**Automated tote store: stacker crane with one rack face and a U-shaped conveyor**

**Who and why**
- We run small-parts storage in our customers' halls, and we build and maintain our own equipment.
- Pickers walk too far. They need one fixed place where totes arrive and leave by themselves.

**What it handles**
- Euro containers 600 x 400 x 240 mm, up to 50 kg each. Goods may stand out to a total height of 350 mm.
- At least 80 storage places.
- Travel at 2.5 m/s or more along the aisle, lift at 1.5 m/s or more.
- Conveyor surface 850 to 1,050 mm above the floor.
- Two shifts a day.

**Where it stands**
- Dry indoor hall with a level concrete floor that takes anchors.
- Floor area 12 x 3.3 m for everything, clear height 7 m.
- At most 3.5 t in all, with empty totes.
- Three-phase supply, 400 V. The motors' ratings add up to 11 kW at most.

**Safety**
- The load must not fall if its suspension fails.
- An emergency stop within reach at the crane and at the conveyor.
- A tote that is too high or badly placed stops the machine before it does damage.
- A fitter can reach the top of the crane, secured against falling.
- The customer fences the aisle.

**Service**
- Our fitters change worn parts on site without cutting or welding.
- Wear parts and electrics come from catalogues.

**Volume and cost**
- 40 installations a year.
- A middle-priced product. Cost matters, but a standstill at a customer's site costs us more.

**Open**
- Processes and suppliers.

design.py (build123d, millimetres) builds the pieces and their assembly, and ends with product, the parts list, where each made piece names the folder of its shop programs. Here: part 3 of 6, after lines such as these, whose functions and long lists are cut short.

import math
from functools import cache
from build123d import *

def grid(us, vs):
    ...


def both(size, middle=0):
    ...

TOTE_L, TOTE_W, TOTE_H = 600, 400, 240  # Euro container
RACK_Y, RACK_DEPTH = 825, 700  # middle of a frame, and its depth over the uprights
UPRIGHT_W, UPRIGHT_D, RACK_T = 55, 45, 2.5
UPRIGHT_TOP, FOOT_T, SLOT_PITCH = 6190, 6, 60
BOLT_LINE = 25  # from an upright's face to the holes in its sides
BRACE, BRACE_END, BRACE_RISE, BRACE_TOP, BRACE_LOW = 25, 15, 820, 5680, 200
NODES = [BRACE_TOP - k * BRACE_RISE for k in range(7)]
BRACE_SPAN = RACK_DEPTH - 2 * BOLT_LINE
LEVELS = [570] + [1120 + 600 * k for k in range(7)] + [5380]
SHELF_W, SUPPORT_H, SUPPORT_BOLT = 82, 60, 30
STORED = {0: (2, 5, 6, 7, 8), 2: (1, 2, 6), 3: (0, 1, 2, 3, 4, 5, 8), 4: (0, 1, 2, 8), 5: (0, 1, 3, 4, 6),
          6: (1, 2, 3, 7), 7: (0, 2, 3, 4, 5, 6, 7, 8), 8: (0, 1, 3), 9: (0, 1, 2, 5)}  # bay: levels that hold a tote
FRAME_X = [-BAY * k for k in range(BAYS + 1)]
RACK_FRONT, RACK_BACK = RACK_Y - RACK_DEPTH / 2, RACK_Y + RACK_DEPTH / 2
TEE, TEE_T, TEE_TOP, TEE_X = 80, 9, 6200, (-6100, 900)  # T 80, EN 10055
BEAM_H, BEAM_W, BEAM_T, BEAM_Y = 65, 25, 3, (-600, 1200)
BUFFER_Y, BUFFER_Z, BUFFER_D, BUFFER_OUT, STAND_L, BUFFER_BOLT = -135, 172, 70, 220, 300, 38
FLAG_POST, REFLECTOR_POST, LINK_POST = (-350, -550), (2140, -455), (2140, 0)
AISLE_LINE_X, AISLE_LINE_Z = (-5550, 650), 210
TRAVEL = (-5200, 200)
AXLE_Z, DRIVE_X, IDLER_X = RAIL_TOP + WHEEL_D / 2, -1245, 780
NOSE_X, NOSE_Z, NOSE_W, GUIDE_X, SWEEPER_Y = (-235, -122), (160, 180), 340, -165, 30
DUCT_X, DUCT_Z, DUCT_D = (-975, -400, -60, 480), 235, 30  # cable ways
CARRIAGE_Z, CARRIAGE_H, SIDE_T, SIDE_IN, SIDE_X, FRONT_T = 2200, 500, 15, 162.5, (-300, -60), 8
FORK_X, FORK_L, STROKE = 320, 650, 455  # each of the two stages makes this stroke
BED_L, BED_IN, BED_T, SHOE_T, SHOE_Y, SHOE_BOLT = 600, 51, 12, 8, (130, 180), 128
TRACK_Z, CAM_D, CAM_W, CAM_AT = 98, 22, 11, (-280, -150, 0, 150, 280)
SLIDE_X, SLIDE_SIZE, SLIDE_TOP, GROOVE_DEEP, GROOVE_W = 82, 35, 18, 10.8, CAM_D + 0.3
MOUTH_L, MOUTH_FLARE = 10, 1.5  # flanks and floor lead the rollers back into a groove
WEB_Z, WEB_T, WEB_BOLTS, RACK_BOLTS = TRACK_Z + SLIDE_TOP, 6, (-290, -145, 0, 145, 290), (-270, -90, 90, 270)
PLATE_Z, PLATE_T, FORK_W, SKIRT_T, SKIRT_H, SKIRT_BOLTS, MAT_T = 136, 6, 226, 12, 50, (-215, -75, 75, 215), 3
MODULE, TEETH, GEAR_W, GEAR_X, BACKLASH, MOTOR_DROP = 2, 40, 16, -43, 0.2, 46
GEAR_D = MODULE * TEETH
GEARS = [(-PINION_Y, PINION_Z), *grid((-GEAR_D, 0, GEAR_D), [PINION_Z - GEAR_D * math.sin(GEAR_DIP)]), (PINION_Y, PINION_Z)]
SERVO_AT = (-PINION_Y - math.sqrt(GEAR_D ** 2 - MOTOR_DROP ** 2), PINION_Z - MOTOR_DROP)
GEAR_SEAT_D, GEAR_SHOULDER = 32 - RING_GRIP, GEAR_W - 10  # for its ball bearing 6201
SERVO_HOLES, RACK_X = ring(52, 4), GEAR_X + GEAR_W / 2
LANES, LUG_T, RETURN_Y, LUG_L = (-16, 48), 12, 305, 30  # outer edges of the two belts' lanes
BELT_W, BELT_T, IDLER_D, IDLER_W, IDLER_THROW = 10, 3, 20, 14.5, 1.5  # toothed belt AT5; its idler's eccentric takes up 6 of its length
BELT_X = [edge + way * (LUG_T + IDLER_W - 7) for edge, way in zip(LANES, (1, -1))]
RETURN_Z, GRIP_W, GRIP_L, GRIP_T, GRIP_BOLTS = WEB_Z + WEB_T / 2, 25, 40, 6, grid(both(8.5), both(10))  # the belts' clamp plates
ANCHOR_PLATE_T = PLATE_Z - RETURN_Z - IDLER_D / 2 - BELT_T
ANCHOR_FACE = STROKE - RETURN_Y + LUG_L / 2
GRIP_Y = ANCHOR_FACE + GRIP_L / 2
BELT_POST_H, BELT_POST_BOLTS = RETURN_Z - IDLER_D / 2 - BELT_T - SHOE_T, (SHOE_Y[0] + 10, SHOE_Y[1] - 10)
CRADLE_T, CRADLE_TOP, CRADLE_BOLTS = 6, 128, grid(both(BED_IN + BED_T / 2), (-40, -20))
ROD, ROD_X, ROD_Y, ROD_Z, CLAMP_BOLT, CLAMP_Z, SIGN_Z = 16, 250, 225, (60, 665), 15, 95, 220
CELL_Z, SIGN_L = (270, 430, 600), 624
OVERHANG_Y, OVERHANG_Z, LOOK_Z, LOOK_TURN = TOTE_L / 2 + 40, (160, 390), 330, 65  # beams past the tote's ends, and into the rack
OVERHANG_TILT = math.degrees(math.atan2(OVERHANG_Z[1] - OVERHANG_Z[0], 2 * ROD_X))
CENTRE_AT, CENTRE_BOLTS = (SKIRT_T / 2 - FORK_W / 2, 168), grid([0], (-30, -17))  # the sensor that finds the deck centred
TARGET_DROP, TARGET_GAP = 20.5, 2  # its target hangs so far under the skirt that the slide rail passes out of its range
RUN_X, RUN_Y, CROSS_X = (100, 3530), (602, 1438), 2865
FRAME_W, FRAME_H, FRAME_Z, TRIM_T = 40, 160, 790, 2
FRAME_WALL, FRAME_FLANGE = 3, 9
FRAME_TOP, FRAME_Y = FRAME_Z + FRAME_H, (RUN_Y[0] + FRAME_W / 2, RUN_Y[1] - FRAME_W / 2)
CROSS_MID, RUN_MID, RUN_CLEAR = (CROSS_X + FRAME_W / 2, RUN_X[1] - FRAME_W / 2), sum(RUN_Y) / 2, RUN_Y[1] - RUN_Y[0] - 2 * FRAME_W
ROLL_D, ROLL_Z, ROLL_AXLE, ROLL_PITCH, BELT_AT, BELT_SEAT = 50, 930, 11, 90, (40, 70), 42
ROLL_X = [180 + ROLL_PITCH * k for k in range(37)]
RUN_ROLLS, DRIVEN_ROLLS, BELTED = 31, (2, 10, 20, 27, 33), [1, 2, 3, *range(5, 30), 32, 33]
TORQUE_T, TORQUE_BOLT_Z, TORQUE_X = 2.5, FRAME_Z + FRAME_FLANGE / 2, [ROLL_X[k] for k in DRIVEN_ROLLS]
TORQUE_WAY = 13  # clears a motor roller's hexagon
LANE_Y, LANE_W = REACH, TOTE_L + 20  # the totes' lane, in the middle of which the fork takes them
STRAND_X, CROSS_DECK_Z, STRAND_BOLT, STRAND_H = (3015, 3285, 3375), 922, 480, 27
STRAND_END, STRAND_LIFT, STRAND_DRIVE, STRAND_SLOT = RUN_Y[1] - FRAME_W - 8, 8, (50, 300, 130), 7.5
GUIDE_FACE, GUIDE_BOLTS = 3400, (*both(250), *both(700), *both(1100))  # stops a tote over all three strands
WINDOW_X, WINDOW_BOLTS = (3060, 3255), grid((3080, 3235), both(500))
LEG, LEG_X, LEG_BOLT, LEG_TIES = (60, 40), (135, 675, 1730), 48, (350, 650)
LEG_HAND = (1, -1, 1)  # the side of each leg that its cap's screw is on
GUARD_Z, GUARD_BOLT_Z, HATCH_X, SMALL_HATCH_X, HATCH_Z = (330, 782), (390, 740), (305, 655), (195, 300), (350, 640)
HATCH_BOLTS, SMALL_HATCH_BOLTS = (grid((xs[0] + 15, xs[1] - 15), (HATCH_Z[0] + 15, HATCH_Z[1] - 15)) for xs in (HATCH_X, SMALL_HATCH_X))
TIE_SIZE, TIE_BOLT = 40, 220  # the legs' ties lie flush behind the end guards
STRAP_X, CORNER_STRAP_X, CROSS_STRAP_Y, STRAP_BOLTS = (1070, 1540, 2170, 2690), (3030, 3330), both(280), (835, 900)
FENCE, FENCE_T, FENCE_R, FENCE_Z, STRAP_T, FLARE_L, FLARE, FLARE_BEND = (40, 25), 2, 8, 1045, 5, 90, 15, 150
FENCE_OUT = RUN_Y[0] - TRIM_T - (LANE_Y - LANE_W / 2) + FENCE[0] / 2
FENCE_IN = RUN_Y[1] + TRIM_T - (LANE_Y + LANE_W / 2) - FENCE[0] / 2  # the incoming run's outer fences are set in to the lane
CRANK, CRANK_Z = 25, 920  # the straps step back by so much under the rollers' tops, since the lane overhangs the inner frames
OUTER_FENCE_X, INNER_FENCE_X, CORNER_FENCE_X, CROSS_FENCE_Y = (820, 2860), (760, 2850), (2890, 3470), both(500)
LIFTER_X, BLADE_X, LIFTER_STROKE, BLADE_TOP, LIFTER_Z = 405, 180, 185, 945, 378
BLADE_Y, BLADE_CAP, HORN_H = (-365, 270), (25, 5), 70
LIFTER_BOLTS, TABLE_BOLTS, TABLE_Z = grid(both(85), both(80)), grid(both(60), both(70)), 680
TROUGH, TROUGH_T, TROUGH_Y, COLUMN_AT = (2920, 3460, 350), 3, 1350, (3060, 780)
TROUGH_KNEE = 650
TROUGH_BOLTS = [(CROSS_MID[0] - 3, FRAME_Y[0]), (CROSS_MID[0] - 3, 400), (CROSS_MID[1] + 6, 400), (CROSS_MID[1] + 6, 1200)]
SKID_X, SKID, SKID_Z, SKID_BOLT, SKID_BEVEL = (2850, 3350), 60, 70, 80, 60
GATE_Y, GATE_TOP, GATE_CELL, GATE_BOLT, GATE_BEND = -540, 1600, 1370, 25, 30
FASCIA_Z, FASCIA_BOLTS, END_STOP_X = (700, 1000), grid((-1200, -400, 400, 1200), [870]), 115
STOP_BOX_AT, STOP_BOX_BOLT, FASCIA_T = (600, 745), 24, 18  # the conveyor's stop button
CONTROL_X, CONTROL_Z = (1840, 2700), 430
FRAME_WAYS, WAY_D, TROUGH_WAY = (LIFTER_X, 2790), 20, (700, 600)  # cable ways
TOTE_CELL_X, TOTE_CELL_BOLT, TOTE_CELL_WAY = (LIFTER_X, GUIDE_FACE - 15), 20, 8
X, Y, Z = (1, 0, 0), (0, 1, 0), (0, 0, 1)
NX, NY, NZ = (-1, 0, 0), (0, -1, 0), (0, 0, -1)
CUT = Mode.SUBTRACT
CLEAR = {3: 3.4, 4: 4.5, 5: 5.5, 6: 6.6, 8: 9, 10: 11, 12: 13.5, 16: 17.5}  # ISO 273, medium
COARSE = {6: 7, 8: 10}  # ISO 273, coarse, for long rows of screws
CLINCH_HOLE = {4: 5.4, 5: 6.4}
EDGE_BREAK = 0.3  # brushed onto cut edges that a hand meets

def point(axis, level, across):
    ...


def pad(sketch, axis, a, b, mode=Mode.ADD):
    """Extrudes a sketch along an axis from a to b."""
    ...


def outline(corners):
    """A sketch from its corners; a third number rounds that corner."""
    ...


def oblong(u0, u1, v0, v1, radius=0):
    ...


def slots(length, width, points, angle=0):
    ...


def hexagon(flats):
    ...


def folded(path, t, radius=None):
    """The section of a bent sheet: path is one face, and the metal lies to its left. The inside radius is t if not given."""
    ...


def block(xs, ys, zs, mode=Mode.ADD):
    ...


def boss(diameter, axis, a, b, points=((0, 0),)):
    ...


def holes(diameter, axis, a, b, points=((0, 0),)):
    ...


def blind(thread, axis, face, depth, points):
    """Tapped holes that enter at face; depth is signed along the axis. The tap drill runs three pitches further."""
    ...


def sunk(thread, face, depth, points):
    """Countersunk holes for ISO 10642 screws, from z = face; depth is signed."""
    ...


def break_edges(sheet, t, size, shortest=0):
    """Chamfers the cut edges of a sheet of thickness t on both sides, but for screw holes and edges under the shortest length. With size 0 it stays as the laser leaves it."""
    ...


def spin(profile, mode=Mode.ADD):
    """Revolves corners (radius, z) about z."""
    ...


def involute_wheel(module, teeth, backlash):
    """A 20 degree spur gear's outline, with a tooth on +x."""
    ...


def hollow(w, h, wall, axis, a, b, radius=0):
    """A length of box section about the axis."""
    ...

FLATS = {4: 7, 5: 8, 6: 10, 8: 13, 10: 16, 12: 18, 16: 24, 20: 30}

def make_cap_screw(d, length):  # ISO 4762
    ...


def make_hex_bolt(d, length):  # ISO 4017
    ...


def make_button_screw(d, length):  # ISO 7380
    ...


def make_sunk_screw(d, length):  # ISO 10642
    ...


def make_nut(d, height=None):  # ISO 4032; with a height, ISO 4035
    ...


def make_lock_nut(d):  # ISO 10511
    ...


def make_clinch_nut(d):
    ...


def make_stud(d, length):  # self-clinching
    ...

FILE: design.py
def make_bed_shoe():
    """The origin is its middle. Either pair of countersunk holes takes a belt post, and the far shoe carries the centre sensor."""
    half, at = (SHOE_Y[1] - SHOE_Y[0]) / 2, sum(SHOE_Y) / 2
    with BuildPart() as p:
        pad(oblong(*both(SHOE_BOLT + 14), -half, half, 5), "z", 0, SHOE_T)
        holes(CLEAR[8], "z", 0, SHOE_T, grid(both(SHOE_BOLT), [SIDE_IN + SIDE_T / 2 - at]))
        holes(5, "z", 0, SHOE_T, [(CENTRE_AT[0] + x, CENTRE_AT[1] + y - at) for x, y in CENTRE_BOLTS])
        sunk(6, 0, SHOE_T, grid((-BELT_X[0], BELT_X[1]), [y - at for y in BELT_POST_BOLTS]))
    return p.part


def make_centre_sensor():
    """Inductive. It looks up at a screw's head under the deck's skirt"""
    with BuildPart() as p:
        pad(oblong(-9, 9, -37, 9, 3), "z", 0, 8)
        pad(oblong(-9, 9, -9, 9, 3), "z", 8, 45)
        boss(12, "z", 45, PLATE_Z - SKIRT_H - SHOE_T - TARGET_DROP - TARGET_GAP)
        sunk(5, 8, -8, CENTRE_BOLTS)
    return p.part


def make_centre_target():
    """A shoulder screw, ISO 7379. z = 0 is its shoulder"""
    with BuildPart() as p:
        spin([(0, -9.5), (2.5, -9.5), (2.5, 0), (3, 0), (3, 16), (5, 16), (5, TARGET_DROP), (0, TARGET_DROP)])
        pad(hexagon(3), "z", TARGET_DROP - 2.5, TARGET_DROP, CUT)
    return p.part


def make_belt_post():
    """Holds one belt's fixed end, and stops the middle slide. y = 0 is the fork's middle"""
    (near, far), end, top = SHOE_Y, ANCHOR_FACE + GRIP_L, BELT_POST_H
    with BuildPart() as p:
        pad(outline([(near, 0), (far, 0), (far, 30, 10), (end, top - 25, 10), (end, top), (ANCHOR_FACE, top), (ANCHOR_FACE, top - 20, 10), (near, 30, 10)]), "x", *both(GRIP_W / 2))
        blind(6, "z", 0, 15, grid([0], BELT_POST_BOLTS))
        blind(4, "z", top, -9, [(x, GRIP_Y + y) for x, y in GRIP_BOLTS])
    return p.part


def make_belt_clamp(hole=CLEAR[4]):
    """Its channel, on z = 0, holds eight of the belt's teeth; the ribs between them are left out"""
    with BuildPart() as p:
        block(both(GRIP_W / 2), both(GRIP_L / 2), (0, GRIP_T))
        block(both(BELT_W / 2 + 0.25), both(GRIP_L / 2), (0, BELT_T), CUT)
        holes(hole, "z", 0, GRIP_T, GRIP_BOLTS)
    return p.part


def make_gear_pin():
    """An M10 nut draws its collar, at z = 0, against the cheek. It carries a bearing 6201 and an E-clip."""
    end, fit = GEAR_X + GEAR_W + BED_IN, 5.99
    with BuildPart() as p:
        spin([(0, -BED_T - 15), (4.2, -BED_T - 15), (5, -BED_T - 14.2), (5, 4 - BED_T), (fit - 0.5, 4 - BED_T), (fit, 4.5 - BED_T), (fit, 0), (8.5, 0), (8.5, end - 10),
              (fit, end - 10), (fit, end), (4.5, end), (4.5, end + 1.15), (fit, end + 1.15), (fit, end + 3.5), (5.5, end + 4), (0, end + 4)])
    return p.part


def make_fork_gear():
    seat = GEAR_SEAT_D / 2
    with BuildPart() as p:
        pad(involute_wheel(MODULE, TEETH, BACKLASH), "z", 0, GEAR_W)
        spin([(0, 0), (14, 0), (14, GEAR_SHOULDER), (seat, GEAR_SHOULDER), (seat, GEAR_W - 0.5), (seat + 0.5, GEAR_W), (0, GEAR_W)], CUT)
    return p.part


def make_motor_gear():
    with BuildPart() as p:
        pad(involute_wheel(MODULE, TEETH, BACKLASH), "z", 0, GEAR_W)
        spin([(0, 0), (7.5, 0), (7, 0.5), (7, GEAR_W - 0.5), (7.5, GEAR_W), (0, GEAR_W)], CUT)
        block((0, 9.3), both(2.5), (0, GEAR_W), CUT)  # DIN 6885
    return p.part


def make_servo():
    """A 60 mm servo with brake and planetary gearbox. z = 0 is its flange, and the shaft points to +z."""
    with BuildPart() as p:
        boss(39.97, "z", 0, 3)
        boss(60, "z", -72, 0)
        pad(oblong(-30, 30, -30, 30, 8), "z", -200, -72)
        boss(54, "z", -232, -200)
        block((-44, -30), both(12), (-190, -160))  # sockets
        holes(17.2, "z", -30, 3)
        holes(5, "z", -11, 0, SERVO_HOLES)
    return p.part


def make_servo_shaft():
    start = GEAR_X + BED_IN + BED_T
    with BuildPart() as p:
        boss(17, "z", -29.9, start)
        boss(13.98, "z", start, start + GEAR_W - 0.5)
        pad(slots(14, 5, [(0, start + GEAR_W / 2 - 0.25)], 90), "x", 4, 8, CUT)
        holes(5, "z", start + 2, start + GEAR_W)
    return p.part


def make_slide_rail():
    """The bed's rollers run in one groove, and the deck's in the other. The bar is bought quenched and tempered."""
    half, end, flank = SLIDE_SIZE / 2, FORK_L / 2, GROOVE_W / 2
    floor, straight = half - GROOVE_DEEP, end - MOUTH_L
    lower = [(-end, -flank - MOUTH_FLARE), (-straight, -flank), (straight, -flank), (end, -flank - MOUTH_FLARE)]
    ramped = [(floor - MOUTH_FLARE, -end), (floor, -straight), (floor, straight), (floor - MOUTH_FLARE, end)]
    with BuildPart() as p:
        block(both(half), both(end), (SLIDE_TOP - SLIDE_SIZE, SLIDE_TOP))
        pad(outline(lower + [(y, -z) for y, z in lower[::-1]]), "x", -half, half, CUT)
        pad(outline(ramped + [(-x, y) for x, y in ramped[::-1]]), "z", *both(flank + MOUTH_FLARE))
        blind(6, "z", SLIDE_TOP, -13, grid([0], WEB_BOLTS))
    return p.part


def make_slide_web():
    with BuildPart() as p:
        block(both(SLIDE_X + SLIDE_SIZE / 2), both(FORK_L / 2), (0, WEB_T))
        for edge, way in zip(LANES, (1, -1)):
            block((edge, edge + way * 70), (way * (RETURN_Y - LUG_L / 2), way * FORK_L), (0, WEB_T), CUT)
        sunk(6, WEB_T, -WEB_T, grid(both(SLIDE_X), WEB_BOLTS) + grid([RACK_X], RACK_BOLTS))
    return p.part


def make_return_lug():
    """Carries a belt's return roller, and meets that belt's anchors at the stroke's end"""
    with BuildPart() as p:
        block(both(LUG_T / 2), both(LUG_L / 2), (-22, 16))
        holes(6, "x", *both(LUG_T), [(0, -IDLER_THROW)])
    return p.part


def make_return_roller():
    """A flanged idler on an eccentric hub, which is turned by its pin hole to tension the belt and to centre the deck"""
    root, rim = IDLER_D / 2, IDLER_D / 2 + BELT_T + 1
    with BuildPart() as p:
        spin([(0, 0), (9, 0), (9, 0.5), (rim, 0.5), (rim, 2), (root, 2), (root, IDLER_W - 1.5), (rim, IDLER_W - 1.5), (rim, IDLER_W), (0, IDLER_W)])
        holes(6.2, "z", 0, IDLER_W, [(IDLER_THROW, 0)])
        holes(3, "z", IDLER_W - 5, IDLER_W, [(-6, 0)])
    return p.part


def make_fork_rack():
    """Its pitch line lies at z = 0, with a gap at y = 0, and its teeth point down."""
    pitch, slope = math.pi * MODULE, math.tan(math.radians(20))
    root, mouth = (pitch / 4 + BACKLASH / 2 + depth * slope for depth in (-1.25 * MODULE, MODULE))
    last = int(FORK_L / 2 / pitch)
    half = (last + 0.5) * pitch
    teeth = [c for k in range(-last, last + 1) for c in ((k * pitch - mouth, -MODULE), (k * pitch - root, 1.25 * MODULE), (k * pitch + root, 1.25 * MODULE), (k * pitch + mouth, -MODULE))]
    with BuildPart() as p:
        pad(outline([(-half, -MODULE), *teeth, (half, -MODULE), (half, 20 - MODULE), (-half, 20 - MODULE)]), "x", -10, 10)
        blind(6, "z", 20 - MODULE, -10, grid([0], RACK_BOLTS))
    return p.part


def anchor_places():
    return [(x, side * GRIP_Y) for x, side in zip(BELT_X, (-1, 1))]


def anchor_screws():
    return [(x + dx, y + dy) for x, y in anchor_places() for dx, dy in GRIP_BOLTS]


def make_deck_plate(broken=EDGE_BREAK):
    with BuildPart() as p:
        pad(oblong(*both(FORK_W / 2), *both(FORK_L / 2), 5), "z", 0, PLATE_T)
        sunk(5, PLATE_T, -PLATE_T, grid(both((FORK_W - SKIRT_T) / 2 - 1), SKIRT_BOLTS))
        sunk(4, PLATE_T, -PLATE_T, anchor_screws())
        break_edges(p, PLATE_T, broken)
    return p.part


def make_deck_skirt():
    """x = 0 is its inner face, and z = 0 its top."""
    with BuildPart() as p:
        block((0, SKIRT_T), both(FORK_L / 2), (-SKIRT_H, 0))
        holes(10, "x", 0, SKIRT_T, grid(CAM_AT, [TRACK_Z - PLATE_Z]))  # M10 x 1
        blind(5, "z", 0, -14, grid([SKIRT_T / 2 - 1], SKIRT_BOLTS))
        blind(5, "z", -SKIRT_H, 12, [(SKIRT_T / 2, -CENTRE_AT[1])])  # for the centre sensor's target
    return p.part


def make_deck_anchor():
    """Backs a belt's moving end under the deck, and stops the deck"""
    with BuildPart() as p:
        block(both(GRIP_W / 2), both(GRIP_L / 2), (-ANCHOR_PLATE_T, 0))
        holes(CLEAR[4], "z", -ANCHOR_PLATE_T, 0, GRIP_BOLTS)
    return p.part


def make_deck_mat():
    with BuildPart() as p:
        pad(oblong(*both(FORK_W / 2 - 14), *both(FORK_L / 2 - 40), 5), "z", 0, MAT_T)
        holes(6, "z", 0, MAT_T, anchor_screws())  # lets a key reach the belts' clamps
    return p.part


# ======================================================================= Cradle and gauge frames

def make_cradle_end(broken=EDGE_BREAK):
    edge = ROD_X + 24
    with BuildPart() as p:
        pad(outline([(-edge, CRADLE_TOP, 5), (-edge, 10, 30), (-100, -88, 30), (edge - 40, -70, 30), (edge, -10, 30), (edge, CRADLE_TOP, 5), (150, CRADLE_TOP, 5),
                     (150, -8, 40), (-150, -8, 40), (-150, CRADLE_TOP, 5)]), "y", *both(CRADLE_T / 2))
        holes(CLEAR[6], "y", *both(CRADLE_T), CRADLE_BOLTS)
        pad(slots(70, 30, grid(both(200), [45]), 90), "y", *both(CRADLE_T), CUT)
        break_edges(p, CRADLE_T, broken)
    return p.part


def clamp_screws(z):
    return [(y + dy, z) for y in both(ROD_Y) for dy in both(CLAMP_BOLT)]


def make_cradle_bar(broken=EDGE_BREAK):
    """Joins the cradle's ends, and carries two gauge posts."""
    with BuildPart() as p:
        block((0, CRADLE_T), both(BED_L / 2), both(22, CLAMP_Z))
        holes(CLEAR[5], "x", 0, CRADLE_T, clamp_screws(CLAMP_Z))
        break_edges(p, CRADLE_T, broken)
    return p.part


def make_tote_guide(broken=EDGE_BREAK):
    lane = TOTE_W / 2 + 12
    with BuildPart() as p:
        pad(folded([(155, 0), (lane, 0), (lane, 55), (lane + 20, 90)], 2.5), "y", *both(FORK_L / 2))
        break_edges(p, 2.5, broken)
    return p.part


def make_gauge_post():
    with BuildPart() as p:
        boss(ROD, "z", *ROD_Z)
    return p.part


def make_gauge_rod():
    with BuildPart() as p:
        boss(8, "x", *both(ROD_X + 20))
    return p.part


def make_rod_clamp():
    """Its bore lies along z, and its screws come along y."""
    with BuildPart() as p:
        pad(oblong(-22, 22, -12, 12, 3), "z", -10, 10)
        holes(ROD, "z", -10, 10)
        holes(5, "y", -12, 12, grid(both(CLAMP_BOLT), [0]))
    return p.part


def make_cross_clamp():
    with BuildPart() as p:
        pad(oblong(-12, 12, -12, 25, 5), "z", -12, 12)
        holes(ROD, "z", -12, 12)
        holes(8, "x", -12, 12, [(14, 0)])
    return p.part


def make_photocell():
    """With its rod clamp; it looks along +x."""
    with BuildPart() as p:
        pad(oblong(-12, 22, -20, 20, 6), "y", -14, 14)
        holes(ROD, "z", -20, 20)
        boss(14, "x", 22, 24)
    return p.part


def make_cell_reflector():
    with BuildPart() as p:
        boss(24, "z", -10, 10)
        pad(oblong(-20, 20, -30, 30, 4), "x", 10, 16)
        holes(ROD, "z", -10, 10)
    return p.part


def overhang_arm():
    """A rod clamp about z, whose arm reaches along -y past the tote's end. Gives the plane of its head, which looks up along x."""
    reach = ROD_Y - OVERHANG_Y
    boss(24, "z", -10, 10)
    boss(10, "y", reach, 0)
    holes(ROD, "z", -10, 10)
    return Pos(0, reach, 0) * Rot(0, -OVERHANG_TILT, 0)


def make_overhang_cell():
    """Its beam crosses the tote's end from corner to corner, 40 outside it"""
    with BuildPart() as p:
        with Locations(overhang_arm()):
            Box(30, 16, 36)
            Cylinder(6, 17, rotation=(0, 90, 0), align=(Align.CENTER, Align.CENTER, Align.MIN))
    return p.part


def make_overhang_reflector():
    with BuildPart() as p:
        with Locations(overhang_arm()):
            Box(12, 24, 50)
    return p.part


def make_sign_plate(broken=EDGE_BREAK):
    """Its back lies at x = 0."""
    with BuildPart() as p:
        pad(folded([(25, 70), (0, 70), (0, -75)], 2), "y", *both(SIGN_L / 2))
        holes(CLEAR[5], "x", 0, 2, clamp_screws(0))
        break_edges(p, 2, broken)
    return p.part


# ======================================================================= Conveyor
# Frames are hollow aluminium extrusions. Each lies along x, with its trimmed face toward -y at y = 0.

def frame_section(hand=1):
    """Its flanges, and the ribs behind its face, are thick enough for M6 threads"""
    ribs = sorted((*STRAP_BOLTS, FASCIA_BOLTS[0][1]))
    low, high = FRAME_Z + FRAME_FLANGE, FRAME_TOP - FRAME_FLANGE
    ribbed = [corner for z in ribs for corner in ((FRAME_WALL, z - 7), (FRAME_FLANGE, z - 7), (FRAME_FLANGE, z + 7), (FRAME_WALL, z + 7))]
    hollow = [(FRAME_WALL, low), *ribbed, (FRAME_WALL, high), (FRAME_W - FRAME_WALL, high), (FRAME_W - FRAME_WALL, low)]
    with BuildSketch() as section:
        with Locations((hand * FRAME_W / 2, FRAME_Z + FRAME_H / 2)):
            Rectangle(FRAME_W, FRAME_H)
        Polygon(*[(hand * y, z) for y, z in hollow[::-hand]], align=None, mode=CUT)
    return section.sketch


def conveyor_frame(xs, rolls=(), straps=(), under=(), above=()):
    middle = FRAME_W / 2
    pad(frame_section(), "x", *xs)
    if rolls:
        holes(ROLL_AXLE + 0.2, "y", middle, FRAME_W, grid(rolls, [ROLL_Z]))
    holes(6, "y", 0, middle, straps)
    holes(6, "z", FRAME_Z, FRAME_Z + 10, [(x, middle + dy) for x, dy in under])
    holes(6, "z", FRAME_TOP - 10, FRAME_TOP, grid(above, [middle]))


def leg_screws():
    return [x + hand * LEG_BOLT for x, hand in zip(LEG_X, LEG_HAND)]


def make_outer_frame(hand=1):
    cells = [x + dx for x in TOTE_CELL_X for dx in both(TOTE_CELL_BOLT)]
    with BuildPart() as p:
        conveyor_frame(RUN_X, ROLL_X, grid(STRAP_X + CORNER_STRAP_X, STRAP_BOLTS), grid(leg_screws(), [0]) + grid(CORNER_STRAP_X, [-4]), [END_STOP_X, *cells])
        holes(TOTE_CELL_WAY, "z", FRAME_TOP - FRAME_FLANGE, FRAME_TOP, grid(TOTE_CELL_X, [FRAME_W / 2]))
        holes(WAY_D, "z", FRAME_Z, FRAME_Z + FRAME_FLANGE, [(FRAME_WAYS[1], FRAME_W / 2)])
        if hand < 0:
            mirror(about=Plane.XZ, mode=Mode.REPLACE)
    return p.part


def make_far_outer_frame():
    return make_outer_frame(-1)


def make_inner_frame(hand=1):
    under = leg_screws() + [TROUGH_BOLTS[0][0], CONTROL_X[0] - 15, CONTROL_X[1] + 15]
    with BuildPart() as p:
        conveyor_frame((RUN_X[0], CROSS_X + FRAME_W), ROLL_X[:RUN_ROLLS], grid(STRAP_X, STRAP_BOLTS), grid(under, [0]), [END_STOP_X])
        holes(TORQUE_WAY, "y", FRAME_W / 2, FRAME_W, grid(TORQUE_X[:-1], [ROLL_Z]))
        blind(4, "y", FRAME_W, -11, grid(TORQUE_X[:-1], [TORQUE_BOLT_Z]))
        holes(WAY_D, "z", FRAME_Z, FRAME_Z + FRAME_FLANGE, grid(FRAME_WAYS, [FRAME_W / 2]))
        if hand < 0:
            mirror(about=Plane.XZ, mode=Mode.REPLACE)
    return p.part


def make_near_inner_frame():
    return make_inner_frame(-1)


def make_inner_cross_frame():
    """Its x is the product's -y."""
    with BuildPart() as p:
        conveyor_frame(both(RUN_Y[0]), (), grid(CROSS_STRAP_Y, STRAP_BOLTS), grid(both(TROUGH_BOLTS[1][1]), [TROUGH_BOLTS[1][0] - CROSS_MID[0]]), both(GATE_BOLT, -GATE_Y))
    return p.part


def make_outer_cross_frame():
    """Its x is the product's y."""
    under = [(side * y, CROSS_MID[1] - x) for x, y in TROUGH_BOLTS[2:] for side in both(1)]
    with BuildPart() as p:
        conveyor_frame(both(RUN_Y[1] - FRAME_W), (), FASCIA_BOLTS, under, both(GATE_BOLT, GATE_Y) + GUIDE_BOLTS)
    return p.part


def trim(xs, straps):
    block(xs, both(TRIM_T / 2), (FRAME_Z + 10, FRAME_TOP - 10))
    holes(COARSE[6], "y", *both(TRIM_T), grid(straps, STRAP_BOLTS))


def make_outer_trim():
    with BuildPart() as p:
        trim(RUN_X, STRAP_X + CORNER_STRAP_X)
    return p.part


def make_inner_trim():
    with BuildPart() as p:
        trim((RUN_X[0], CROSS_X - TRIM_T), STRAP_X)
    return p.part


def make_cross_trim():
    with BuildPart() as p:
        trim(both(RUN_Y[0]), CROSS_STRAP_Y)
    return p.part


def make_fence_strap():
    """Lies on the trim at y = 0, rises behind the fence's face, and turns outward at its top."""
    with BuildPart() as p:
        pad(folded([(0, FRAME_Z + 12), (0, CRANK_Z), (-CRANK, CRANK_Z + CRANK), (-CRANK, FENCE_Z), (-FENCE_OUT - FENCE[0] / 2, FENCE_Z)], STRAP_T), "x", -28, 28)
        holes(CLEAR[6], "y", -STRAP_T, 0, grid([0], STRAP_BOLTS))
        holes(5, "z", FENCE_Z - STRAP_T, FENCE_Z, [(0, -FENCE_OUT)])
    return p.part


def make_long_strap():
    """Turns inward over the rollers' ends, and holds a fence at the lane's edge"""
    under = FENCE_Z - STRAP_T
    with BuildPart() as p:
        pad(folded([(0, FRAME_Z + 12), (0, under), (FENCE_IN + FENCE[0] / 2 - 2, under)], STRAP_T), "x", -28, 28)
        holes(CLEAR[6], "y", -STRAP_T, 0, grid([0], STRAP_BOLTS))
        holes(5, "z", under, FENCE_Z, [(0, FENCE_IN)])
    return p.part


def fence_path(xs, away):
    """The corners of a fence's middle line. Both ends are flared from the lane, toward the side away of y."""
    along, out = FLARE_L * math.cos(math.radians(FLARE)), away * FLARE_L * math.sin(math.radians(FLARE))
    return [(xs[0], out), (xs[0] + along, 0), (xs[1] - along, 0), (xs[1], out)]


def fence_ends(xs, away):
    """The places of its two ends, with z pointing out of them."""
    first, *_, last = fence_path(xs, away)
    return [Pos(*end) * Rot(0, 0, turn) * Rot(90, 0, 0) for end, turn in ((first, -90 - away * FLARE), (last, 90 + away * FLARE))]


def fence(xs, straps, away):
    """Its screws go in through the top, and clamp the lower wall."""
    with BuildLine() as path:
        FilletPolyline(*fence_path(xs, away), radius=FLARE_BEND)
    with BuildSketch(Plane(fence_ends(xs, away)[0])) as section:
        RectangleRounded(*FENCE, FENCE_R)
        RectangleRounded(FENCE[0] - 2 * FENCE_T, FENCE[1] - 2 * FENCE_T, FENCE_R - FENCE_T, mode=CUT)
    sweep(section.sketch, path.line)
    holes(CLEAR[5], "z", -FENCE[1], 0, grid(straps, [0]))
    holes(11, "z", 0, FENCE[1], grid(straps, [0]))


def make_outer_fence(away=-1):
    with BuildPart() as p:
        fence(OUTER_FENCE_X, STRAP_X, away)
    return p.part


def make_far_outer_fence():
    return make_outer_fence(1)


def make_inner_fence(away=-1):
    with BuildPart() as p:
        fence(INNER_FENCE_X, STRAP_X, away)
    return p.part


def make_near_inner_fence():
    return make_inner_fence(1)


def make_corner_fence():
    """The origin is its middle."""
    half, strap = ((b - a) / 2 for a, b in (CORNER_FENCE_X, CORNER_STRAP_X))
    with BuildPart() as p:
        fence(both(half), both(strap), 1)
    return p.part


def make_cross_fence():
    with BuildPart() as p:
        fence(CROSS_FENCE_Y, CROSS_STRAP_Y, 1)
    return p.part


def make_fence_cap():
    """A ribbed plug. z = 0 is the tube's end."""
    w, h = FENCE[0] / 2, FENCE[1] / 2
    with BuildPart() as p:
        pad(oblong(-w, w, -h, h, FENCE_R), "z", 0, 5)
        pad(oblong(*both(w - FENCE_T), *both(h - FENCE_T), FENCE_R - FENCE_T), "z", -12, 0)
        pad(oblong(*both(w - 2 * FENCE_T), *both(h - 2 * FENCE_T), FENCE_R - 2 * FENCE_T), "z", -12, 2, CUT)
    return p.part

def make_corner_guide(broken=EDGE_BREAK):
    """Ends both runs, and guides a tote across. z = 0 lies on the outer cross frame."""
    t, frame, half = 3, RUN_X[1] - FRAME_W, LANE_Y + LANE_W / 2
    with BuildPart() as p:
        pad(folded([(GUIDE_FACE + t, 12), (GUIDE_FACE + t, 50), (frame - 10, 50), (frame - 10, 0), (RUN_X[1] - 2, 0)], t), "y", -half, half)
        block((frame + 4, RUN_X[1]), both(GATE_BOLT + 13, GATE_Y), (0, t), CUT)
        holes(COARSE[6], "z", 0, t, grid(CROSS_MID[1:], GUIDE_BOLTS))
        break_edges(p, t, broken)
    return p.part


def make_tote_cell():
    """A diffuse photocell that stands on a frame and looks along +y. Its neck leads the cable through the frame's flange"""
    with BuildPart() as p:
        boss(TOTE_CELL_WAY - 0.4, "z", -FRAME_FLANGE - 3, 0)
        pad(oblong(*both(TOTE_CELL_BOLT + 8), -12, 12, 3), "z", 0, 3)
        pad(oblong(-10, 10, -12, 12), "z", 3, 30)
        boss(12, "y", 12, 14, [(0, 20)])
        holes(CLEAR[6], "z", 0, 3, grid(both(TOTE_CELL_BOLT), [0]))
    return p.part


def roller_tube():
    """The outside of a roller, with two grooves for round belts."""
    r = ROLL_D / 2
    grooves = [c for z in BELT_AT for c in ((r, z - 4), (BELT_SEAT / 2, z - 2.2), (BELT_SEAT / 2, z + 2.2), (r, z + 4))]
    return [(10, 4), (r, 4), *grooves, (r, RUN_CLEAR - 4), (10, RUN_CLEAR - 4)]


def roller_tail():
    return [(10, RUN_CLEAR - 0.2), (ROLL_AXLE / 2, RUN_CLEAR - 0.2), (ROLL_AXLE / 2, RUN_CLEAR + 8), (0, RUN_CLEAR + 8)]


def make_conveyor_roller():
    """Along z from the inner frame's face."""
    with BuildPart() as p:
        spin([(0, -8), (ROLL_AXLE / 2, -8), (ROLL_AXLE / 2, 0.2), (10, 0.2), *roller_tube(), *roller_tail()])
    return p.part


def make_motor_roller():
    with BuildPart() as p:
        spin(roller_tube())
    return p.part


def make_motor_axle():
    """A motor roller's stator. Its hexagon takes the torque"""
    shoulder, core = TORQUE_T + 0.2, 9.9
    with BuildPart() as p:
        spin([(0, shoulder), (12, shoulder), (12, 3.8), (core, 3.8), (core, RUN_CLEAR - 3.8), (10, RUN_CLEAR - 3.8), *roller_tail()])
        pad(hexagon(ROLL_AXLE), "z", -8, shoulder)
    return p.part


def make_torque_plate():
    """Lies on the inner frame or the bulkhead at y = 0, and holds a motor roller's hexagon. Its screw takes 25 N at the motor's peak"""
    with BuildPart() as p:
        pad(outline([(-8, TORQUE_BOLT_Z - 8, 4), (8, TORQUE_BOLT_Z - 8, 4), (20, ROLL_Z + 15, 5), (-20, ROLL_Z + 15, 5)]), "y", 0, TORQUE_T)
        pad(Pos(0, ROLL_Z) * hexagon(ROLL_AXLE + 0.2), "y", 0, TORQUE_T, CUT)
        holes(CLEAR[4], "y", 0, TORQUE_T, [(0, TORQUE_BOLT_Z)])
    return p.part


def make_roller_belt():
    with BuildPart() as p:
        pad(slots(ROLL_PITCH + BELT_SEAT + 8, BELT_SEAT + 8, [(ROLL_PITCH / 2, 0)]), "y", -2, 2)
        pad(slots(ROLL_PITCH + BELT_SEAT, BELT_SEAT, [(ROLL_PITCH / 2, 0)]), "y", -2, 2, CUT)
    return p.part


def make_leg():
    with BuildPart() as p:
        hollow(*LEG, 4, "z", FOOT_T, FRAME_Z - FOOT_T)
        holes(4, "y", *both(LEG[1]), grid([0], GUARD_BOLT_Z))
        holes(4, "x", *both(LEG[0]), grid([0], [z + 20 for z in GUARD_BOLT_Z]))
    return p.part


def make_leg_tie():
    """The origin is in line with the legs' middle."""
    back = -LEG[0] / 2
    with BuildPart() as p:
        pad(oblong(back, back + TIE_SIZE, *both(TIE_SIZE / 2)), "y", *both(RUN_CLEAR / 2))
        pad(oblong(back + 4, back + TIE_SIZE - 4, *both(TIE_SIZE / 2 - 4)), "y", *both(RUN_CLEAR / 2), CUT)
        holes(4, "z", 0, TIE_SIZE, grid([0], both(90)))
        holes(4, "x", back, back + 5, grid(both(TIE_BOLT), [0]))
    return p.part


def make_leg_cap():
    with BuildPart() as p:
        pad(oblong(-LEG[0] / 2, LEG_BOLT + 12, *both(LEG[1] / 2), 3), "z", -FOOT_T, 0)
        holes(CLEAR[6], "z", -FOOT_T, 0, [(LEG_BOLT, 0)])
        holes(10, "z", -FOOT_T, 0)  # vent
    return p.part


def make_leg_foot():
    with BuildPart() as p:
        pad(oblong(-65, 65, -32, 32, 5), "z", 0, FOOT_T)
        holes(CLEAR[10], "z", 0, FOOT_T, grid(both(LEG_BOLT + 2), [0]))  # floor anchors
    return p.part


def make_side_guard(broken=EDGE_BREAK):
    with BuildPart() as p:
        block((LEG_X[0] - LEG[0] / 2, LEG_X[1] + LEG[0] / 2), both(1), GUARD_Z)
        for left, right in (HATCH_X, SMALL_HATCH_X):
            pad(oblong(left + 12, right - 12, HATCH_Z[0] + 30, HATCH_Z[1] - 30, 10), "y", -1, 1, CUT)
        holes(CLEAR[4], "y", -1, 1, grid(LEG_X[:2], GUARD_BOLT_Z))
        holes(CLINCH_HOLE[4], "y", -1, 1, HATCH_BOLTS + SMALL_HATCH_BOLTS)
        break_edges(p, 2, broken)
    return p.part


def make_hatch(xs=HATCH_X, bolts=HATCH_BOLTS, broken=EDGE_BREAK):
    with BuildPart() as p:
        pad(oblong(*xs, *HATCH_Z, 6), "y", -1, 1)
        holes(CLEAR[4], "y", -1, 1, bolts)
        break_edges(p, 2, broken)
    return p.part


def make_small_hatch(broken=EDGE_BREAK):
    return make_hatch(SMALL_HATCH_X, SMALL_HATCH_BOLTS, broken)


def make_end_guard(broken=EDGE_BREAK):
    with BuildPart() as p:
        block(both(1), both((RUN_Y[1] - RUN_Y[0]) / 2), GUARD_Z)
        holes(CLEAR[4], "x", -1, 1, grid([y - RUN_MID for y in FRAME_Y], [z + 20 for z in GUARD_BOLT_Z]) + grid(both(TIE_BOLT), LEG_TIES))
        break_edges(p, 2, broken)
    return p.part


def make_end_stop(broken=EDGE_BREAK):
    """Reaches over the first roller, and stops a tote over the lifter's middle."""
    face = LIFTER_X - TOTE_W / 2
    with BuildPart() as p:
        pad(folded([(RUN_X[0], 0), (RUN_X[0] + 40, 0), (RUN_X[0] + 40, 25), (face, 25), (face, 75), (face - 25, 105)], 3), "y", *both((RUN_Y[1] - RUN_Y[0]) / 2))
        holes(CLEAR[6], "z", 0, 3, grid([END_STOP_X], [y - RUN_MID for y in FRAME_Y]))
        break_edges(p, 3, broken)
    return p.part


# A lifter's pieces have their origin on the floor under its middle, and are drawn lowered.

def make_lifter_bed(broken=EDGE_BREAK):
    with BuildPart() as p:
        pad(oblong(LEG_X[0] - 18 - LIFTER_X, LEG_X[1] + 18 - LIFTER_X, -115, 115, 5), "z", LIFTER_Z - 8, LIFTER_Z)
        holes(CLEAR[4], "z", 0, LIFTER_Z, grid([x - LIFTER_X for x in LEG_X[:2]], both(90)))
        holes(8, "z", 0, LIFTER_Z, LIFTER_BOLTS)
        break_edges(p, 8, broken)
    return p.part


def make_lift_cylinder():
    """A guided electric cylinder, 24 V, with a ball screw and a brake"""
    top = TABLE_Z - 15
    with BuildPart() as p:
        pad(oblong(-100, 100, -100, 100, 8), "z", LIFTER_Z, LIFTER_Z + 12)
        pad(oblong(-45, 45, -95, 95, 12), "z", LIFTER_Z + 12, top)
        pad(oblong(45, 105, -30, 30, 8), "z", LIFTER_Z + 12, LIFTER_Z + 170)  # motor
        holes(25.1, "z", LIFTER_Z + 14, top, grid([0], (-62, 0, 62)))
        holes(CLEAR[8], "z", LIFTER_Z, LIFTER_Z + 12, LIFTER_BOLTS)
    return p.part


def make_lift_table():
    with BuildPart() as p:
        pad(oblong(-80, 80, -95, 95, 8), "z", TABLE_Z - 15, TABLE_Z)
        boss(25, "z", LIFTER_Z + 15, TABLE_Z - 15, grid([0], (-62, 0, 62)))
        holes(8, "z", TABLE_Z - 15, TABLE_Z, TABLE_BOLTS)
    return p.part


def make_lifter_platen():
    with BuildPart() as p:
        pad(oblong(*both(BLADE_X + 12), -235, 235, 8), "z", TABLE_Z, TABLE_Z + 6)
        holes(CLEAR[8], "z", TABLE_Z, TABLE_Z + 6, TABLE_BOLTS)
        pad(slots(240, 80, grid([0], both(160))), "z", TABLE_Z, TABLE_Z + 6, CUT)
    return p.part


def make_lifter_blade():
    """Rises between two rollers. Its horn, at +y, carries the back stop."""
    (tip, horn), low, under, top = BLADE_Y, TABLE_Z + 6, BLADE_TOP - 45, BLADE_TOP - BLADE_CAP[1]
    with BuildPart() as p:
        pad(outline([(tip, top), (tip, under + 20, 5), (-225, under - 20, 20), (-225, low), (-165, low), (-165, under, 20), (165, under, 20), (165, low), (225, low),
                     (225, under, 20), (300, under, 10), (300, BLADE_TOP + HORN_H), (horn, BLADE_TOP + HORN_H), (horn, top, 4)]), "x", -3, 3)
    return p.part


def make_blade_cap():
    """Widens a blade's top, so that it bears a tote's stacking foot too."""
    with BuildPart() as p:
        block(both(BLADE_CAP[0] / 2), (BLADE_Y[0], BLADE_Y[1] - 5), (BLADE_TOP - BLADE_CAP[1], BLADE_TOP))
    return p.part


def make_lifter_back(broken=EDGE_BREAK):
    """Lowered, it stays 30 over the rollers: room for a finger."""
    with BuildPart() as p:
        pad(oblong(*both(BLADE_X + 15), BLADE_TOP + 40, BLADE_TOP + HORN_H, 4), "y", 300, 306)
        break_edges(p, 6, broken)
    return p.part


def make_trough(broken=EDGE_BREAK):
    """Half of the cross run's housing, along y from the middle."""
    left, right, low = TROUGH
    top = FRAME_Z - TROUGH_T
    with BuildPart() as p:
        pad(folded([(CROSS_X, top), (left, top), (left, low), (right, low), (right, TROUGH_KNEE), (right + 30, top), (RUN_X[1], top)], TROUGH_T), "y", 0, TROUGH_Y)
        holes(CLEAR[6], "z", top, FRAME_Z, TROUGH_BOLTS)
        holes(DUCT_D, "x", left, left + TROUGH_T, [TROUGH_WAY])
        break_edges(p, TROUGH_T, broken)
    return p.part


def make_near_trough(broken=EDGE_BREAK):
    with BuildPart() as p:
        add(make_trough(broken))
        mirror(about=Plane.XZ, mode=Mode.REPLACE)
    return p.part


def make_trough_end(hand=1, broken=EDGE_BREAK):
    left, right, low = TROUGH
    top, face = FRAME_Z - TROUGH_T, TROUGH_Y + TROUGH_T
    with BuildPart() as p:
        pad(folded([(face, low), (face, TROUGH_KNEE), (face + 40, top), (RUN_Y[1] + 2, top)], TROUGH_T), "x", left, right + 10)
        holes(CLEAR[6], "z", top, FRAME_Z, grid(CORNER_STRAP_X, [FRAME_Y[1] + 4]))
        break_edges(p, TROUGH_T, broken)
        if hand < 0:
            mirror(about=Plane.XZ, mode=Mode.REPLACE)
    return p.part


def make_near_trough_end(broken=EDGE_BREAK):
    return make_trough_end(-1, broken)


def make_bulkhead(broken=EDGE_BREAK):
    """Stiffens the trough, and holds the inner ends of the corner rollers"""
    with BuildPart() as p:
        block((TROUGH[0] + TROUGH_T, TROUGH[1] - TROUGH_T), both(2), (TROUGH[2] + 90, FRAME_TOP - 2))
        holes(ROLL_AXLE + 0.2, "y", -2, 2, [(x, ROLL_Z) for k, x in enumerate(ROLL_X) if k >= RUN_ROLLS and k not in DRIVEN_ROLLS])
        holes(TORQUE_WAY, "y", -2, 2, [(TORQUE_X[-1], ROLL_Z)])
        holes(4, "y", -2, 2, [(TORQUE_X[-1], TORQUE_BOLT_Z)])
        pad(oblong(TROUGH[0] + 55, TROUGH[1] - 55, TROUGH[2] + 135, FRAME_Z - 15, 60), "y", -2, 2, CUT)
        for x in STRAND_X:
            block(both(14, x), both(2), (CROSS_DECK_Z, FRAME_TOP), CUT)
        break_edges(p, 4, broken)
    return p.part


def make_trough_rib():
    """Stands on the trough's floor and is welded to both walls: one over each column, and one near each end. Its lugs carry the strands"""
    left, right, low, top = TROUGH[0] + TROUGH_T, TROUGH[1] - TROUGH_T, TROUGH[2] + TROUGH_T, ROLL_Z - ROLL_D
    lugs = [c for x in STRAND_X[::-1] for c in ((x + 12, top), (x + 12, CROSS_DECK_Z), (x - 12, CROSS_DECK_Z), (x - 12, top))]
    with BuildPart() as p:
        pad(outline([(left, low + 8), (left + 8, low), (right - 8, low), (right, low + 8), (right, top), *lugs, (left, top)]), "y", *both(TROUGH_T / 2))
        pad(oblong(left + 60, right - 60, low + 130, top - 70, 60), "y", *both(TROUGH_T), CUT)
    return p.part


def make_cross_deck():
    with BuildPart() as p:
        block((TROUGH[0] + TROUGH_T, TROUGH[1] - TROUGH_T), both(RUN_Y[0] + FRAME_W - 4), (CROSS_DECK_Z - 4, CROSS_DECK_Z))
        for x in STRAND_X:
            block(both(STRAND_DRIVE[0] / 2 + 1, x), both(STRAND_DRIVE[1] / 2 + 1), (0, CROSS_DECK_Z), CUT)
        holes(4, "z", 0, CROSS_DECK_Z, WINDOW_BOLTS + grid([x + 22 for x in STRAND_X], both(STRAND_BOLT)))
    return p.part


def make_deck_window():
    with BuildPart() as p:
        pad(oblong(*WINDOW_X, -540, 540, 5), "z", 0, 8)
        holes(CLEAR[4], "z", 0, 8, WINDOW_BOLTS)
    return p.part


def make_strand():
    """The channel of a narrow pop-up belt. The case under it holds the belt's gearmotor, and the actuator whose wedges lift its beam"""
    w, l, h = STRAND_DRIVE
    with BuildPart() as p:
        block(both(12), both(STRAND_END), (0, STRAND_H))
        block(both(7.5), both(STRAND_END - 3), (3, STRAND_H), CUT)
        pad(oblong(*both(l / 2), -h, 0), "x", *both(w / 2))
        for y in both(STRAND_BOLT):
            block((12, 31), both(12, y), (0, 4))
        holes(CLEAR[4], "z", 0, 4, [(22, -STRAND_BOLT)])
        pad(slots(STRAND_SLOT, CLEAR[4], [(22, STRAND_BOLT)], 90), "z", 0, 4, CUT)
    return p.part


def strand_loop(inside=0):
    return slots(2 * (STRAND_END - 3.2 - inside), STRAND_H - 1 - 2 * inside, [(0, STRAND_H / 2 + 3.5)])


def make_strand_beam():
    """Carries the belt, and has a pulley at each end."""
    with BuildPart() as p:
        pad(strand_loop(2), "x", -7.4, 7.4)
    return p.part


def make_strand_belt():
    """It rests 3 under the rollers' tops, and rises to 5 over them to carry a tote across."""
    with BuildPart() as p:
        pad(strand_loop(), "x", -7, 7)
        pad(strand_loop(2), "x", -7, 7, CUT)
    return p.part


def make_column():
    with BuildPart() as p:
        hollow(100, SKID, 4, "z", SKID_Z + SKID + 6, TROUGH[2])
        holes(8, "y", 0, SKID, [(0, TROUGH[2] - 60)])  # vent
    return p.part


def make_column_foot():
    with BuildPart() as p:
        pad(oblong(*both(SKID_BOLT + 18), *both(SKID / 2 + 8), 5), "z", 0, 6)
        holes(CLEAR[8], "z", 0, 6, grid(both(SKID_BOLT), [0]))
    return p.part


def make_skid():
    with BuildPart() as p:
        hollow(SKID, SKID, 8, "x", *SKID_X)
        for end, way in zip(SKID_X, (1, -1)):
            pad(outline([(end, -SKID / 2), (end + way * SKID_BEVEL, SKID / 2), (end, SKID / 2)]), "y", *both(SKID), CUT)
        holes(8, "z", 0, SKID, grid(both(SKID_BOLT, COLUMN_AT[0]), [0]))
        holes(12, "z", -SKID, 0, grid((SKID_X[0] + 25, SKID_X[1] - 25), [0]))
    return p.part


def make_levelling_foot():
    with BuildPart() as p:
        spin([(0, 0), (40, 0), (40, 5), (14, 18), (6, 18), (6, SKID_Z + 25), (0, SKID_Z + 25)])
        pad(hexagon(FLATS[12]), "z", 18, 28)
    return p.part


def make_fascia():
    y, z = STOP_BOX_AT
    with BuildPart() as p:
        block((0, FASCIA_T), both(RUN_Y[1] + TRIM_T), FASCIA_Z)
        holes(CLEAR[6], "x", 0, FASCIA_T, FASCIA_BOLTS)
        holes(CLEAR[5], "x", 0, FASCIA_T, grid(both(STOP_BOX_BOLT, y), [z]))
        holes(10, "x", 0, FASCIA_T, [STOP_BOX_AT])
    return p.part


def make_conveyor_stop():
    """An emergency stop button in its box, which lies on z = 0"""
    with BuildPart() as p:
        pad(oblong(-34, 34, -34, 34, 6), "z", 0, 50)
        spin([(0, 50), (14, 50), (14, 64), (21, 66), (21, 74, 5), (10, 79), (0, 79)])
        holes(5, "z", 0, 10, grid([0], both(STOP_BOX_BOLT)))
    return p.part


def make_gate():
    """The load gauge over the cross run."""
    low = FRAME_TOP + 4
    with BuildPart() as p:
        with BuildLine(Plane.XZ) as path:
            FilletPolyline((CROSS_MID[0], low), (CROSS_MID[0], GATE_TOP), (CROSS_MID[1], GATE_TOP), (CROSS_MID[1], low), radius=GATE_BEND)
        with BuildSketch(Plane((CROSS_MID[0], 0, low))):
            Circle(ROD / 2)
        sweep(path=path.line)
    return p.part


def make_gate_foot():
    with BuildPart() as p:
        pad(oblong(-14, 14, *both(GATE_BOLT + 9), 6), "z", 0, 6)
        boss(24, "z", 6, 40)
        holes(ROD, "z", 4, 40)
        holes(CLEAR[6], "z", 0, 6, grid([0], both(GATE_BOLT)))
    return p.part


def make_conveyor_control():
    """A bought enclosure with the installation's isolator, safety relay and contactors, and the conveyor's 24 V supply and drivers."""
    top = FRAME_Z - 16
    with BuildPart() as p:
        block(CONTROL_X, (0, 150), (CONTROL_Z, top))
        block((CONTROL_X[0] + 20, CONTROL_X[1] - 20), (-4, 0), (CONTROL_Z + 20, FRAME_Z - 30))
        for end, way in zip(CONTROL_X, both(1)):
            block((end, end - 4 * way), (0, FRAME_W), (top, FRAME_Z))
            block((end, end + 28 * way), (0, FRAME_W), (FRAME_Z - 4, FRAME_Z))
        boss(50, "x", CONTROL_X[0] - 14, CONTROL_X[0], [(90, CONTROL_Z + 200)])  # the isolator's handle
        block((CONTROL_X[0] - 32, CONTROL_X[0] - 14), both(6, 90), both(30, CONTROL_Z + 200))
        holes(COARSE[6], "z", FRAME_Z - 4, FRAME_Z, grid((CONTROL_X[0] - 15, CONTROL_X[1] + 15), [FRAME_W / 2]))
    return p.part


# ======================================================================= Placing

PLACED, STANDARD = {}, {}  # by the name of a piece: the places of its copies; its standard
CAP, HEX, BUTTON, SUNK, STUD = "ISO4762", "ISO4017", "ISO7380", "ISO10642", "STUD"
NUT, THIN_NUT, LOCK_NUT, CLINCH = "ISO4032", "ISO4035", "ISO10511", "CLINCH"


def copies(name, piece, *places):
    places = [p for group in places for p in (group if isinstance(group, list) else [group])]
    PLACED.setdefault(name, []).extend(places)
    return [place * piece for place in places]


def standard(name, kind, d, length, *places):
    """Copies of a standard screw or nut, which is entered in the list of pieces. For a nut, length is its fine pitch, if it has one."""
    screws = {CAP: make_cap_screw, HEX: make_hex_bolt, BUTTON: make_button_screw, SUNK: make_sunk_screw, STUD: make_stud}
    nuts = {NUT: make_nut, THIN_NUT: lambda size: make_nut(size, size / 2), LOCK_NUT: make_lock_nut, CLINCH: make_clinch_nut}
    STANDARD[name] = {"bought": f"{kind} M{d}" + (f"x{length}" if length else "")}
    return copies(name, screws[kind](d, length) if kind in screws else nuts[kind](d), *places)


def facing(way, level, points, datum=None):
    """Places on a face at that level, with z pointing that way."""
    axis = "xyz"[[abs(c) for c in way].index(1)]
    turn = {X: Rot(0, 90, 0), NX: Rot(0, -90, 0), Y: Rot(-90, 0, 0), NY: Rot(90, 0, 0), Z: Rot(0, 0, 0), NZ: Rot(180, 0, 0)}[way]
    return [(datum or Pos()) * Pos(*point(axis, level, across)) * turn for across in points]


def every(*names):
    """The copies of these pieces. A name that ends in its number stands for that one copy."""
    return [c for name in names for c in ([f"{name}-{k + 1}" for k in range(len(PLACED[name]))] if name in PLACED else [name])]


def share(k, parts, *names):
    """The k-th of so many equal shares of the copies of these pieces."""
    return [c for group in map(every, names) for c in group[k * len(group) // parts:(k + 1) * len(group) // parts]]


def pieces_from(first, last):
    """The copies of all pieces that the assembly lists from the one to the other."""
    names = list(PLACED)
    return every(*names[names.index(first):names.index(last) + 1])


def place_of(copy):
    name, _, number = copy.rpartition("-")
    return PLACED[name][int(number) - 1]


def pointing(copy, own=Z):
    """Where that axis of the piece points in the product."""
    place = place_of(copy)
    return tuple(round(c, 3) + 0 for c in (place * Pos(*own)).position - place.position)


def put(names, way=Z, travel=100):
    return [{"put": every(*([names] if isinstance(names, str) else names)), "from": way, "travel": travel}]


def fit(*names, travel=40, own=Z):
    """Each copy comes in along its own axis; those that point alike go in together."""
    steps = []
    for name in names:
        ways = {}
        for copy in every(*([name] if isinstance(name, str) else name)):
            ways.setdefault(pointing(copy, own), []).append(copy)
        steps += [{"put": group, "from": way, "travel": travel} for way, group in ways.items()]
    return steps


def unit(name, steps, way=Z, travel=100):
    """Built aside, then put in as one."""
    return [{"group": name, "steps": steps}, {"put": ["@" + name], "from": way, "travel": travel}]


def paired(a, b, join):
    """Joins the copies of two pieces one to one, or several of the one to each of the other, in their order."""
    a, b = every(*([a] if isinstance(a, str) else a)), every(*([b] if isinstance(b, str) else b))
    count = max(len(a), len(b))
    return [[a[k * len(a) // count], b[k * len(b) // count], join] for k in range(count)]


def spot(copy, *own):
    """Where a point of the piece lies in the product."""
    return tuple((place_of(copy) * Pos(*own)).position)


def lead(d, body, *corners, finish="black rubber"):
    """A cable in straight runs, which bends at four diameters round each corner."""
    through, last = [], len(corners) - 2
    for k, (a, b) in enumerate(zip(corners, corners[1:])):
        run = Vector(b) - Vector(a)
        way, ends = run.normalized(), (k > 0) + (k < last)
        bend = min(4 * d, run.length / max(ends, 1))
        first, second = Vector(a) + way * bend * (k > 0), Vector(b) - way * bend * (k < last)
        through += [[body, tuple(at), tuple(way)] for at in (first, second)[:1 + ((second - first).length > 1)]]
    return {"d": d, "finish": finish, "through": through}


HALF_TURN, QUARTER_TURN = Rot(0, 0, 180), Rot(0, 0, 90)
BOTH_WAYS = (Rot(0, 0, 0), HALF_TURN)


def upright_places(frames):
    return [place for x in frames for place in (Pos(x, RACK_FRONT, 0), Pos(x, RACK_BACK, 0) * HALF_TURN)]


def brace_place(x, side, front_z, back_z):
    return Pos(x + side * BRACE / 2, RACK_FRONT + BOLT_LINE, front_z) * Rot(math.degrees(math.atan2(back_z - front_z, BRACE_SPAN)), 0, 0)


def gear_turns():
    """How far each gear of the row, and then the motor's, is turned to mesh."""
    def mate(turn, a, b):
        return 2 * math.degrees(math.atan2(b[1] - a[1], b[0] - a[0])) + 180 / TEETH - turn

    turns = [math.degrees(GEARS[0][0] / (GEAR_D / 2))]
    for a, b in zip(GEARS, GEARS[1:]):
        turns.append(mate(turns[-1], a, b))
    return [turn % (360 / TEETH) for turn in (*turns, mate(turns[0], GEARS[0], SERVO_AT))]


if __name__ == "__main__":
    # Rack
    side_x, bolt_y, beam_x, plain_x = UPRIGHT_W / 2, both(BRACE_SPAN / 2, RACK_Y), FRAME_X[1::2], FRAME_X[::2]
    node_points = [(bolt_y[k % 2], z) for k, z in enumerate(NODES)] + [(bolt_y[1], BRACE_TOP), (bolt_y[1], BRACE_LOW)]
    level_points = grid(bolt_y, [z + SUPPORT_BOLT for z in LEVELS])
    supported = grid(FRAME_X[1:], [1]) + grid(FRAME_X[:-1], [-1])  # a frame, and its side that has supports
    beam_points = grid(bolt_y, [TEE_TOP + BEAM_H / 2])
    stored = [(bay, level) for bay, levels in STORED.items() for level in levels]
    # Track
    reach = -NOSE_X[0] + BUFFER_OUT
    stands = [Pos(IDLER_X + TRAVEL[1] + reach, BUFFER_Y, 0), Pos(DRIVE_X + TRAVEL[0] - reach, BUFFER_Y, 0) * HALF_TURN]
    posts = [Pos(*FLAG_POST) * Rot(0, 0, -90), Pos(*REFLECTOR_POST), Pos(*LINK_POST)]
    aisle_line = Pos(0, RACK_FRONT, AISLE_LINE_Z) * Rot(90, 0, 0) * Rot(0, 0, -90)
    aisle_hangers = [aisle_line * Pos(0, x, 0) for x in plain_x]
